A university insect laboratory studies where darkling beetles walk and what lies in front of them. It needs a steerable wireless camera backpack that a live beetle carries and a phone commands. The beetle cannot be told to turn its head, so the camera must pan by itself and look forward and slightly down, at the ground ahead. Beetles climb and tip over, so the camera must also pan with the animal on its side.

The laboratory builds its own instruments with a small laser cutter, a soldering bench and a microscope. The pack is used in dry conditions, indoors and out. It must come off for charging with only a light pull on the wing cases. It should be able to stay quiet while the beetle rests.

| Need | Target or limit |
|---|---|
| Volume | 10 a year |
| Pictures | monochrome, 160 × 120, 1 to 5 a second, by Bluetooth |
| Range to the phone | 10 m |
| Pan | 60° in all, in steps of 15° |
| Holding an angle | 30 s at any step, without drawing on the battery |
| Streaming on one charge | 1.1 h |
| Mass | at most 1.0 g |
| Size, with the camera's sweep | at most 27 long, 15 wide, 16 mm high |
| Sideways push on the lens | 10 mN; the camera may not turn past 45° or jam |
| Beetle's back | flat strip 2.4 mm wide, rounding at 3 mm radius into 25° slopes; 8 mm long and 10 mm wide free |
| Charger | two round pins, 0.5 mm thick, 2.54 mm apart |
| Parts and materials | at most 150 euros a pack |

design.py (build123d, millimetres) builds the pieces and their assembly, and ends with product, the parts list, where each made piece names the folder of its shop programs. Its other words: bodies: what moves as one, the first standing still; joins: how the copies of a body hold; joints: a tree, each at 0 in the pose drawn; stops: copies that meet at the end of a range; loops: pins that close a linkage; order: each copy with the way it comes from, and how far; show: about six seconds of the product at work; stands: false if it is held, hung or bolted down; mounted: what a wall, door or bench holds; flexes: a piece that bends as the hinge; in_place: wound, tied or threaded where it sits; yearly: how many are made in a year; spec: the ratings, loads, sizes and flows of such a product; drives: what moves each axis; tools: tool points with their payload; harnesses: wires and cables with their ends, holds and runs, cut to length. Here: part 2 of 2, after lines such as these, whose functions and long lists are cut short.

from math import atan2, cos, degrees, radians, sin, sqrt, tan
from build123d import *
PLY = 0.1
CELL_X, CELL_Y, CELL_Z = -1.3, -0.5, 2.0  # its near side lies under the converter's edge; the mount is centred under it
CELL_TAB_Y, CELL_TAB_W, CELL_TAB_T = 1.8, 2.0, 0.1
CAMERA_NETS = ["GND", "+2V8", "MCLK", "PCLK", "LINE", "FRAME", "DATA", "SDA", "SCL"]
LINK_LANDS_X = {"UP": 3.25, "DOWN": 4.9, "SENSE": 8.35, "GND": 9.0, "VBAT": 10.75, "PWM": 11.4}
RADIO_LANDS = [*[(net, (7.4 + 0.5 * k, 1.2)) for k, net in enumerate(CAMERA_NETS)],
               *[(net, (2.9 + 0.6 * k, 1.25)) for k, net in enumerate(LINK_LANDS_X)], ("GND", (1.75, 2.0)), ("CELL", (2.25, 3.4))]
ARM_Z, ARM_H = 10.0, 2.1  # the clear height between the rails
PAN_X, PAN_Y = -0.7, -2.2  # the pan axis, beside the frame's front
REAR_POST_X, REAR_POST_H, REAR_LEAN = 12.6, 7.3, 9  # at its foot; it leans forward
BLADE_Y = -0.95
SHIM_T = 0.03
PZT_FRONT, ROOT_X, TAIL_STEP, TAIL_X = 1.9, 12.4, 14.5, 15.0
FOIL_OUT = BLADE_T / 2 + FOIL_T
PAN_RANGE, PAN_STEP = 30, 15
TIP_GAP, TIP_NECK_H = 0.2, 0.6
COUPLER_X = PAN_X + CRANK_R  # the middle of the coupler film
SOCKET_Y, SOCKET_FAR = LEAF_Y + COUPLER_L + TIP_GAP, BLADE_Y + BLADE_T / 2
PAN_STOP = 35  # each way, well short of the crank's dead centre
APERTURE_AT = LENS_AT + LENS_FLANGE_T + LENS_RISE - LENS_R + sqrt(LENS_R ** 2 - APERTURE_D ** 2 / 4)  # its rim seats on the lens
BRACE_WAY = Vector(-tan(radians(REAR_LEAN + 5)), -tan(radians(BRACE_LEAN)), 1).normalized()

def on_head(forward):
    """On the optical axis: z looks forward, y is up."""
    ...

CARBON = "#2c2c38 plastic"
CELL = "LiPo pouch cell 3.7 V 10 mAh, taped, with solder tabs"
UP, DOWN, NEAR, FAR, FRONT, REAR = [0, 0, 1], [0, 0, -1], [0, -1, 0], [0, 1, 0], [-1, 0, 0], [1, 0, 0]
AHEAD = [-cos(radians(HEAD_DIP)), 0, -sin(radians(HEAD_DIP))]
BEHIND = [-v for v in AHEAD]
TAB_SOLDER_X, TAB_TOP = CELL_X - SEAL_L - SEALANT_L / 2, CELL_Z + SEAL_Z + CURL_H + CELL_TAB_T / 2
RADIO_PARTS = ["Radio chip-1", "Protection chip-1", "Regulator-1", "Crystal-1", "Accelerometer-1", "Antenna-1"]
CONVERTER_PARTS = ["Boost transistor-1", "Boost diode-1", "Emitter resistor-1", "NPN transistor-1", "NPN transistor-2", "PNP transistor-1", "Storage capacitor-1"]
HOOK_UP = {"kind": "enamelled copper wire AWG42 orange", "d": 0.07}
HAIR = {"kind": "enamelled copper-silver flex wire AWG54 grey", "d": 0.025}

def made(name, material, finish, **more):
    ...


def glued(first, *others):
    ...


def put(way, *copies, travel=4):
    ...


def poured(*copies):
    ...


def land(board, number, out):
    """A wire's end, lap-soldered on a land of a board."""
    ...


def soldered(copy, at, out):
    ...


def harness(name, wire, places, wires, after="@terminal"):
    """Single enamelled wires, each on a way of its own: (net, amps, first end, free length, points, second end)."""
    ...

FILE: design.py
# Rails: CELL, 3.7 V, 9 mA streaming and 24 mA for the 0.1 s that the converter runs, goes through fuse and protection chip
# on the radio board and is then VBAT; +2V8, 9 mA, from the regulator there, feeds controller, accelerometer and image sensor;
# HV, 220 V, comes from the converter's capacitor in pulses of 0.4 mA; three zener diodes hold it under 235 V.
# Image sensor: head wires, terminal strip, drop wires, controller. Bimorph: HV on the near plate, GND on the far one, both poled
# from near to far, and MID from the half bridge on the middle layer.
# The cell is soldered on last, and charged at the eyelets (4.2 V, 10 mA) through protection chip and fuse. On the phone's command
# the controller empties the rail and opens the protection chip's switch, which cuts everything; the charger closes it again.
LINK_LENGTHS = (4.5, 5.5, 7.0, 7.0, 8.0, 8.5)
HARNESSES = [
    # The head wires, 0.016 under the enamel, arch singly over the hinge; thicker, shorter or bonded ones would stall the bimorph
    harness("Head wires", HAIR, ("head", "terminal"), [
        (net, 0.002, land("Sensor board", k + 1, [-0.3, 0.45, 0.85]), 9.0 + 0.01 * k,
         [[-5.3 + 0.03 * k, 0.05 * k, 11.8 - 0.22 * k], [-3.8, 0.2 + 0.05 * k, 13.2 - 0.25 * k], [-1.7, 0.4 + 0.03 * k, 13.7 - 0.32 * k]],
         land("Terminal strip", k + 1, [-0.8, 0.1, 0.5 + 0.05 * k])) for k, net in enumerate(CAMERA_NETS)]),
    harness("Drop wires", HOOK_UP, ("terminal", "radio"), [
        (net, 0.002, land("Terminal strip", k + 10, [1, 0.15, 0.1]), 10.2 + 0.2 * k,
         [[4.6 + 0.1 * k, 1.2 + 0.1 * k, 12.4 - 0.2 * k], [6.6 + 0.3 * k, 2.2, 10.2 - 0.15 * k]],
         land("Radio board", k + 1, [0.45, 0.65, 0.6])) for k, net in enumerate(CAMERA_NETS)]),
    harness("Link wires", HOOK_UP, ("radio", "converter"), [
        (net, 0.015 if net in ("GND", "VBAT") else 0.001, land("Radio board", k + 10, [-0.8, -0.45, 0.2]), LINK_LENGTHS[k],
         [[(RADIO_LANDS[k + 9][1][0] + x) / 2 - 0.6, 0.7 + 0.15 * k, 7.2 + 0.1 * k]],
         land("Converter board", k + 1, [0.8 if k < 2 else -0.8, 0.5, 0.25])) for k, (net, x) in enumerate(LINK_LANDS_X.items())]),
    harness("Actuator wires", HOOK_UP, ("converter", "bimorph"), [
        ("MID", 0.0004, land("Converter board", 7, [1, -0.1, 0.15]), 13.6, [[4.0, -4.0, 6.7], [8.4, -3.0, 8.2]],
         soldered("Middle layer-1", [TAIL_X - 0.3, BLADE_Y - SHIM_T / 2, ARM_Z + 0.4], [-0.5, -0.85, -0.15])),
        ("HV", 0.0004, land("Converter board", 8, [-1, 0.2, 0.9]), 7.2, [[9.3, -3.2, 8.2], [12.5, -2.6, 9.4]],
         soldered("Electrode foil-1", [TAIL_STEP - 0.15, BLADE_Y - FOIL_OUT, ARM_Z], [-0.5, -0.8, -0.3])),
        ("GND", 0.0004, land("Converter board", 9, [0.85, 0.4, 0.2]), 5, [[14.0, -1.8, 7.2]],
         soldered("Electrode foil-2", [TAIL_STEP - 0.15, BLADE_Y + FOIL_OUT, ARM_Z + 0.25], [-0.1, 0.05, -1]))]),
    harness("Cell wires", HOOK_UP, ("tab", "radio"), [
        (net, 0.025, soldered(f"Cell tab-{k + 1}", [TAB_SOLDER_X, CELL_Y + side * CELL_TAB_Y + 0.2, TAB_TOP], [0.6, 0.8, 0.1]), 4.4 - 0.8 * k,
         [[-0.5, 1.7 + side * 1.4, 5.8]], land("Radio board", k + 16, [-0.95, -0.15, 0.2]))
        for k, (net, side) in enumerate((("GND", -1), ("CELL", 1)))], after="Pad-1"),
]

product = {
    "name": "Steerable camera backpack for a beetle",
    "yearly": 10,
    "pieces": {
        **made("Pad", "rubber", "black rubber"),
        **made("Saddle", "PET", "#1c1c2a plastic"),
        **made("Base strip", "phenolic laminate", "#e4e2dc plastic"),
        "Cell": {"bought": CELL, "finish": "aluminium", "grams": 0.48},
        "Cell wrap": {"bought": CELL, "finish": "#e2d232 plastic", "material": "PET", "grams": 0.015},
        "Cell tab": {"bought": CELL, "finish": "nickel", "material": "nickel", "grams": 0.002},
        "Tab sealant": {"bought": CELL, "finish": "black plastic", "material": "PP", "grams": 0.0003},
        **made("Deck", "phenolic laminate", "#e4e2dc plastic"),
        **made("Converter board", "FR4", "#8a5a3c plastic"),
        "NPN transistor": {"bought": "MMBTA42 transistor, SOT-23", "finish": "#2c2e44 plastic", "material": "epoxy", "grams": 0.008},
        "PNP transistor": {"bought": "MMBTA92 transistor, SOT-23", "finish": "#2c2e44 plastic", "material": "epoxy", "grams": 0.008},
        "Emitter resistor": {"bought": "chip resistor 5k6, 0603", "finish": "#50546c plastic", "material": "ceramic", "grams": 0.002},
        "Boost transistor": {"bought": "CSD17313Q2 MOSFET, SON 2 x 2", "finish": "black plastic", "material": "epoxy", "grams": 0.009},
        "Boost diode": {"bought": "RFU01SM4S fast diode 450 V, SOD-523", "finish": "#2c2e44 plastic", "material": "epoxy", "grams": 0.0015},
        "Storage capacitor": {"bought": "ceramic capacitor 100 nF 250 V X7T, 0805", "finish": "#cdbcb8 plastic", "material": "ceramic", "grams": 0.015},
        **made("Radio board", "FR4", "#8a6a50 plastic"),
        "Radio chip": {"bought": "nRF52832-CIAA Bluetooth controller, WLCSP-50", "finish": "#8c90b4 plastic", "material": "silicon", "grams": 0.007},
        "Protection chip": {"bought": "GLF73610 protection chip with power switch, WLCSP-4", "finish": "black plastic", "material": "silicon", "grams": 0.001},
        "Regulator": {"bought": "NCP163AFCS280T2G regulator chip 2.8 V, WLCSP-4", "finish": "black plastic", "material": "silicon", "grams": 0.0003},
        "Crystal": {"bought": "crystal 32 MHz, 2.0 x 1.6", "finish": "nickel", "material": "ceramic", "grams": 0.005},
        "Accelerometer": {"bought": "LIS2DE12 accelerometer, LGA-12", "finish": "black plastic", "material": "epoxy", "grams": 0.008},
        **made("Antenna", "copper", "copper"),
        **made("Sensor board", "FR4", "#a8a67c plastic"),
        **made("Terminal strip", "FR4", "#c8c8a8 plastic"),
        **made("Coil seat", "phenolic laminate", CARBON),
        "Drum core": {"bought": "ferrite drum core 3 x 1.2", "finish": "#484c66 plastic", "material": "ferrite", "grams": 0.02},
        "Winding": {"bought": "enamelled copper magnet wire, AWG40 and AWG50, 16 + 192 turns", "finish": "copper", "material": "copper", "grams": 0.012},
        **made("Front post", "aluminium 5052-H32", "black anodised"),
        **made("Rear post", "aluminium 5052-H32", "black anodised"),
        **made("Brace", "aluminium 5052-H32", "black anodised"),
        **made("Post foot", "phenolic laminate", CARBON),
        **{name: {"bought": "epoxy resin, one drop", "finish": "#55566a plastic", "material": "resin", "grams": 0.0003}
           for name in ("Rear fillet", "Brace fillet", "Root bead")},
        "Rod fillet": {"bought": "epoxy resin, one small drop", "finish": "#8486b0 plastic", "material": "resin", "grams": 0.0001},
        **{name: {"bought": "epoxy resin, one clear drop", "finish": "#b4b4d4 plastic", "material": "resin", "grams": 0.0004}
           for name in ("Post bead", "Crank bead", "Heel bead")},
        **{name: {"bought": "epoxy resin, one drop, for the head wires", "finish": "#b8a8b4 plastic", "material": "resin", "grams": 0.0005}
           for name in ("Wire bead", "Head bead")},
        "Contact dot": {"bought": "silver epoxy resin, one drop", "finish": "#c8c8d0 plastic", "material": "resin", "grams": 0.0002},
        **made("Stay", "phenolic laminate", CARBON),
        **made("Web skin", "phenolic laminate", CARBON),
        **made("Web film", "PET", "#dcc83c plastic"),
        **made("Top rail", "aluminium 5052-H32", "black anodised"),
        **made("Bottom rail", "aluminium 5052-H32", "black anodised"),
        **made("Front plate", "phenolic laminate", CARBON),
        **made("Stop plate", "phenolic laminate", CARBON),
        **made("Rear plate", "phenolic laminate", CARBON),
        **made("Middle layer", "brass C260", "brass", flexible=True),
        "Piezo plate": {"bought": "piezo actuator plate PZT-5H 0.11 mm, d31 320 pm/V, nickel electrodes, 250 V, cut to size", "finish": "#77768c plastic", "material": "ceramic", "grams": 0.015},
        **made("Root stiffener", "phenolic laminate", "#5a5a6c plastic"),
        **made("Tip stiffener", "phenolic laminate", CARBON),
        **made("Tip bridge", "phenolic laminate", "#5a5a6c plastic"),
        **made("Electrode foil", "copper", "copper"),
        **made("Tip socket", "phenolic laminate", "#5a5a6c plastic"),
        **made("Crank block", "phenolic laminate", "#5a5a6c plastic"),
        **made("Crank bar", "phenolic laminate", "#4a4c6c plastic"),
        **made("Crank skin", "phenolic laminate", CARBON),
        **made("Stop pad", "phenolic laminate", CARBON),
        **made("Pan film", "PET", "#dcc83c plastic", flexible=True),
        **made("Coupler film", "PET", "#dcc83c plastic", flexible=True),
        **made("Coupler", "phenolic laminate", CARBON),
        **made("Head rod", "aluminium 5052-H32", "dark grey anodised"),
        "Image sensor": {"bought": "Himax HM01B0 image sensor, 16-ball CSP, 2.8 V", "finish": "#d0d6ee plastic", "material": "glass", "grams": 0.007},
        **made("Spacer", "phenolic laminate", CARBON),
        **made("Lens seat", "phenolic laminate", CARBON),
        "Lens": {"bought": "moulded lens f 1.6 on a square flange", "finish": "clear", "material": "acrylic", "grams": 0.004},
        **made("Housing wall", "phenolic laminate", "#34364e plastic"),
        **made("Aperture plate", "phenolic laminate", "#4a4c6c plastic"),
    },
    "bodies": {
        "frame": ["Cell-1"],
        "blade": ["Middle layer-1", "Tip socket-1", *[f"{name}-{k}" for name in ("Piezo plate", "Tip stiffener", "Tip bridge", "Electrode foil", "Contact dot") for k in (1, 2)]],
        "coupler": ["Coupler-1", "Coupler film-1"],
        "head": ["Crank block-1", "Crank bar-1", "Crank skin-1", "Stop pad-1", "Pan film-1", "Head rod-1", "Head rod-2", "Sensor board-1", "Image sensor-1", "Spacer-1", "Lens seat-1", "Lens-1",
                 "Rod fillet-1", "Rod fillet-2", "Crank bead-1", "Heel bead-1", "Head bead-1", "Aperture plate-1", *[f"Housing wall-{k}" for k in (1, 2, 3, 4)]],
    },
    "joins": [
        *glued("Saddle-1", "Pad-1"),  # with removable transfer tape, so that the pack comes off the beetle
        *glued("Saddle-1", "Base strip-1"),
        *glued("Cell wrap-1", "Base strip-1", "Deck-1"),  # with transfer tape, so that a spent cell peels off
        *glued("Cell-1", "Cell tab-1", "Cell tab-2"),  # heat-sealed into the pouch by the cell's maker
        *glued("Deck-1", "Converter board-1", "Radio board-1"),
        *glued("Coil seat-1", "Converter board-1"),
        *glued("Drum core-1", "Coil seat-1", "Winding-1"),
        *glued("Post foot-1", "Front post-1", "Converter board-1"),
        *glued("Post bead-1", "Front post-1", "Stay-1", "Top rail-1"),
        *glued("Root bead-1", "Top rail-1"),
        *glued("Rear fillet-1", "Rear post-1", "Converter board-1"),
        *glued("Brace fillet-1", "Brace-1", "Radio board-1"),
        *glued("Brace fillet-2", "Brace-1", "Top rail-1"),
        *glued("Web skin-1", "Front post-1", "Rear post-1"),
        *glued("Web film-1", "Web skin-1", "Web skin-2"),
        *[join for r in ("Top rail-1", "Bottom rail-1") for join in glued(r, "Web skin-1", "Web skin-2", "Root stiffener-1", "Root stiffener-2")],
        *glued("Terminal strip-1", "Stay-1", "Front post-1", "Wire bead-1"),
        *glued("Front plate-1", "Web skin-1", "Web skin-2"),
        *glued("Stop plate-1", "Front plate-1"),
        *[[part, "Radio board-1", "solder"] for part in RADIO_PARTS],
        *[[part, "Converter board-1", "solder"] for part in (*CONVERTER_PARTS, "Winding-1")],
        *glued("Rear plate-1", "Web skin-2"),
        # Conductive epoxy joins the plates' electrodes to the middle layer and the foils
        *glued("Middle layer-1", *[f"{name}-{k}" for name in ("Piezo plate", "Tip stiffener") for k in (1, 2)]),
        *[join for k in (1, 2) for join in glued(f"Tip bridge-{k}", f"Piezo plate-{k}", f"Tip stiffener-{k}")],
        *[[f"Electrode foil-{k}", f"Contact dot-{k}", "glue"] for k in (1, 2)],
        *[join for k in (1, 2) for join in glued(f"Piezo plate-{k}", f"Root stiffener-{k}", f"Electrode foil-{k}")],
        *glued("Pan film-1", "Front plate-1", "Crank skin-1", "Crank block-1"),
        *glued("Coupler film-1", "Crank block-1", "Coupler-1", "Tip socket-1", "Stop pad-1"),
        *glued("Tip socket-1", "Tip stiffener-1"),
        *glued("Crank bar-1", "Crank skin-1", "Heel bead-1", "Crank bead-1"),  # the beads hold the rods in their slots
        *glued("Head rod-1", "Heel bead-1", "Rod fillet-1"),
        *glued("Head rod-2", "Crank bead-1", "Rod fillet-2"),
        *glued("Sensor board-1", "Rod fillet-1", "Rod fillet-2", "Head bead-1"),
        ["Image sensor-1", "Sensor board-1", "solder"],
        *glued("Spacer-1", "Image sensor-1", "Lens seat-1"),
        *glued("Lens seat-1", "Lens-1"),
        # Black epoxy shuts the housing's seams and its lap on the sensor against light
        *[join for k in (1, 2, 3, 4) for join in glued(f"Housing wall-{k}", "Image sensor-1", "Lens seat-1", "Aperture plate-1")],
    ],
    "joints": [
        # The controller ends the travel, short of the stops. There is no brake: the charge on the bimorph holds the angle
        {"name": "pan", "type": "hinge", "on": "frame", "moves": "head", "at": [PAN_X, PAN_Y, ARM_Z], "axis": UP, "range": [-PAN_RANGE, PAN_RANGE], "flexes": "Pan film-1"},
        {"name": "crank hinge", "type": "hinge", "on": "head", "moves": "coupler", "at": [COUPLER_X, PAN_Y, ARM_Z], "axis": UP, "range": [-34, 28], "flexes": "Coupler film-1"},
        {"name": "bend", "type": "hinge", "on": "frame", "moves": "blade", "at": [ROOT_X, BLADE_Y, ARM_Z], "axis": UP, "range": [-0.7, 0.7], "flexes": "Piezo plate-1"},
    ],
    "stops": [{"joint": "pan", "at": -PAN_STOP, "between": ["Crank bar-1", "Stop plate-1"]},
              {"joint": "pan", "at": PAN_STOP, "between": ["Stop pad-1", "Stop plate-1"]}],
    "loops": [{"between": ["coupler", "blade"], "at": [COUPLER_X, SOCKET_Y - TIP_GAP / 2, ARM_Z], "axis": UP, "flexes": "Coupler film-1"}],
    "drives": [{"joint": "pan", "by": ["Root stiffener-1", "Piezo plate-1"], "rated": 5.5e-6, "peak": 1.2e-5, "speed": 120}],
    "tools": [{"on": "Aperture plate-1", "at": list(on_head(APERTURE_AT + PLY).position), "payload_kg": 0}],  # the head is the only load
    "order": [
        {"group": "bimorph", "steps": [
            {"put": ["Middle layer-1"]},
            *put(NEAR, "Piezo plate-1", "Tip stiffener-1", "Tip bridge-1", "Electrode foil-1", "Root stiffener-1"),
            *put(FAR, "Piezo plate-2", "Tip stiffener-2", "Tip bridge-2", "Electrode foil-2", "Root stiffener-2"),
            *poured("Contact dot-1", "Contact dot-2")]},
        {"group": "linkage", "steps": [  # on the pins, each ply still in its sheet
            {"put": ["Crank block-1"]},
            *put(FRONT, "Pan film-1", "Front plate-1", "Crank skin-1"),
            *put(REAR, "Coupler film-1", "Coupler-1", "Tip socket-1", "Stop pad-1")]},
        {"group": "housing", "steps": [{"put": ["Aperture plate-1"]}, *put(BEHIND, *[f"Housing wall-{k}" for k in (1, 2, 3, 4)])]},
        {"group": "camera", "steps": [{"put": ["Sensor board-1"]}, *put(AHEAD, "Image sensor-1", "Spacer-1", "Lens seat-1", "Lens-1", "@housing")]},
        {"group": "head", "steps": [
            {"put": ["Crank bar-1"]},
            *put(AHEAD, "Head rod-1"), *poured("Heel bead-1"),
            *put(AHEAD, "Head rod-2"), *poured("Crank bead-1"),
            *put(AHEAD, "@camera"), *poured("Rod fillet-1", "Rod fillet-2")]},
        {"group": "arm", "steps": [
            {"put": ["Web skin-1"]},
            *put(NEAR, "Web film-1", "Web skin-2"),
            *put(DOWN, "Bottom rail-1"),
            *put(UP, "@bimorph", "Top rail-1"),
            *put(REAR, "Rear plate-1"),
            *poured("Root bead-1"),
            *put(FAR, "Front post-1"),
            *put([sin(radians(REAR_LEAN)), 0, -cos(radians(REAR_LEAN))], "Rear post-1", travel=6),
            *put(FRONT, "@linkage", "Stop plate-1")]},
        {"group": "terminal", "steps": [{"put": ["Terminal strip-1"]}, *put(NEAR, "Stay-1")]},
        {"group": "inductor", "steps": [{"put": ["Drum core-1"]}, {"put": ["Winding-1"], "in_place": "wound"}, *put(DOWN, "Coil seat-1")]},
        {"group": "converter", "steps": [{"put": ["Converter board-1"]}, *put(UP, *CONVERTER_PARTS, "@inductor")]},
        {"group": "radio", "steps": [{"put": ["Radio board-1"]}, *put(UP, *RADIO_PARTS)]},
        {"group": "cell", "steps": [{"put": ["Cell-1", "Cell wrap-1", "Cell tab-1", "Cell tab-2", "Tab sealant-1", "Tab sealant-2"]}]},
        # The stack is soldered, cured and wired before the cell comes near it
        {"put": ["Deck-1"]},
        *put(UP, "@converter", "@radio", "Post foot-1"),
        *put(UP, "@arm", travel=10),
        *put(list(BRACE_WAY), "Brace-1", travel=10),
        *poured("Rear fillet-1", "Brace fillet-1", "Brace fillet-2"),
        *put(FRONT, "@head"),
        *put(FAR, "@terminal"),
        *poured("Post bead-1", "Head bead-1", "Wire bead-1"),
        *put(DOWN, "@cell", "Base strip-1", "Saddle-1", "Pad-1"),
    ],
    "show": [
        {"move": {"pan": PAN_RANGE}, "seconds": 1.4},
        *[{"move": {"pan": PAN_RANGE - k * PAN_STEP}, "seconds": 0.8} for k in (1, 2, 3, 4)],
        {"move": {"pan": 0}, "seconds": 1.4},
    ],
    "harnesses": HARNESSES,
    "stands": False,
    "mounted": ["Pad-1"],  # stuck on the beetle's wing cases
    "spec": {"grams": 0.8, "size": [23, 11, 13], "volts": 3.7, "watts": 0.033, "run_hours": 1.1},
}
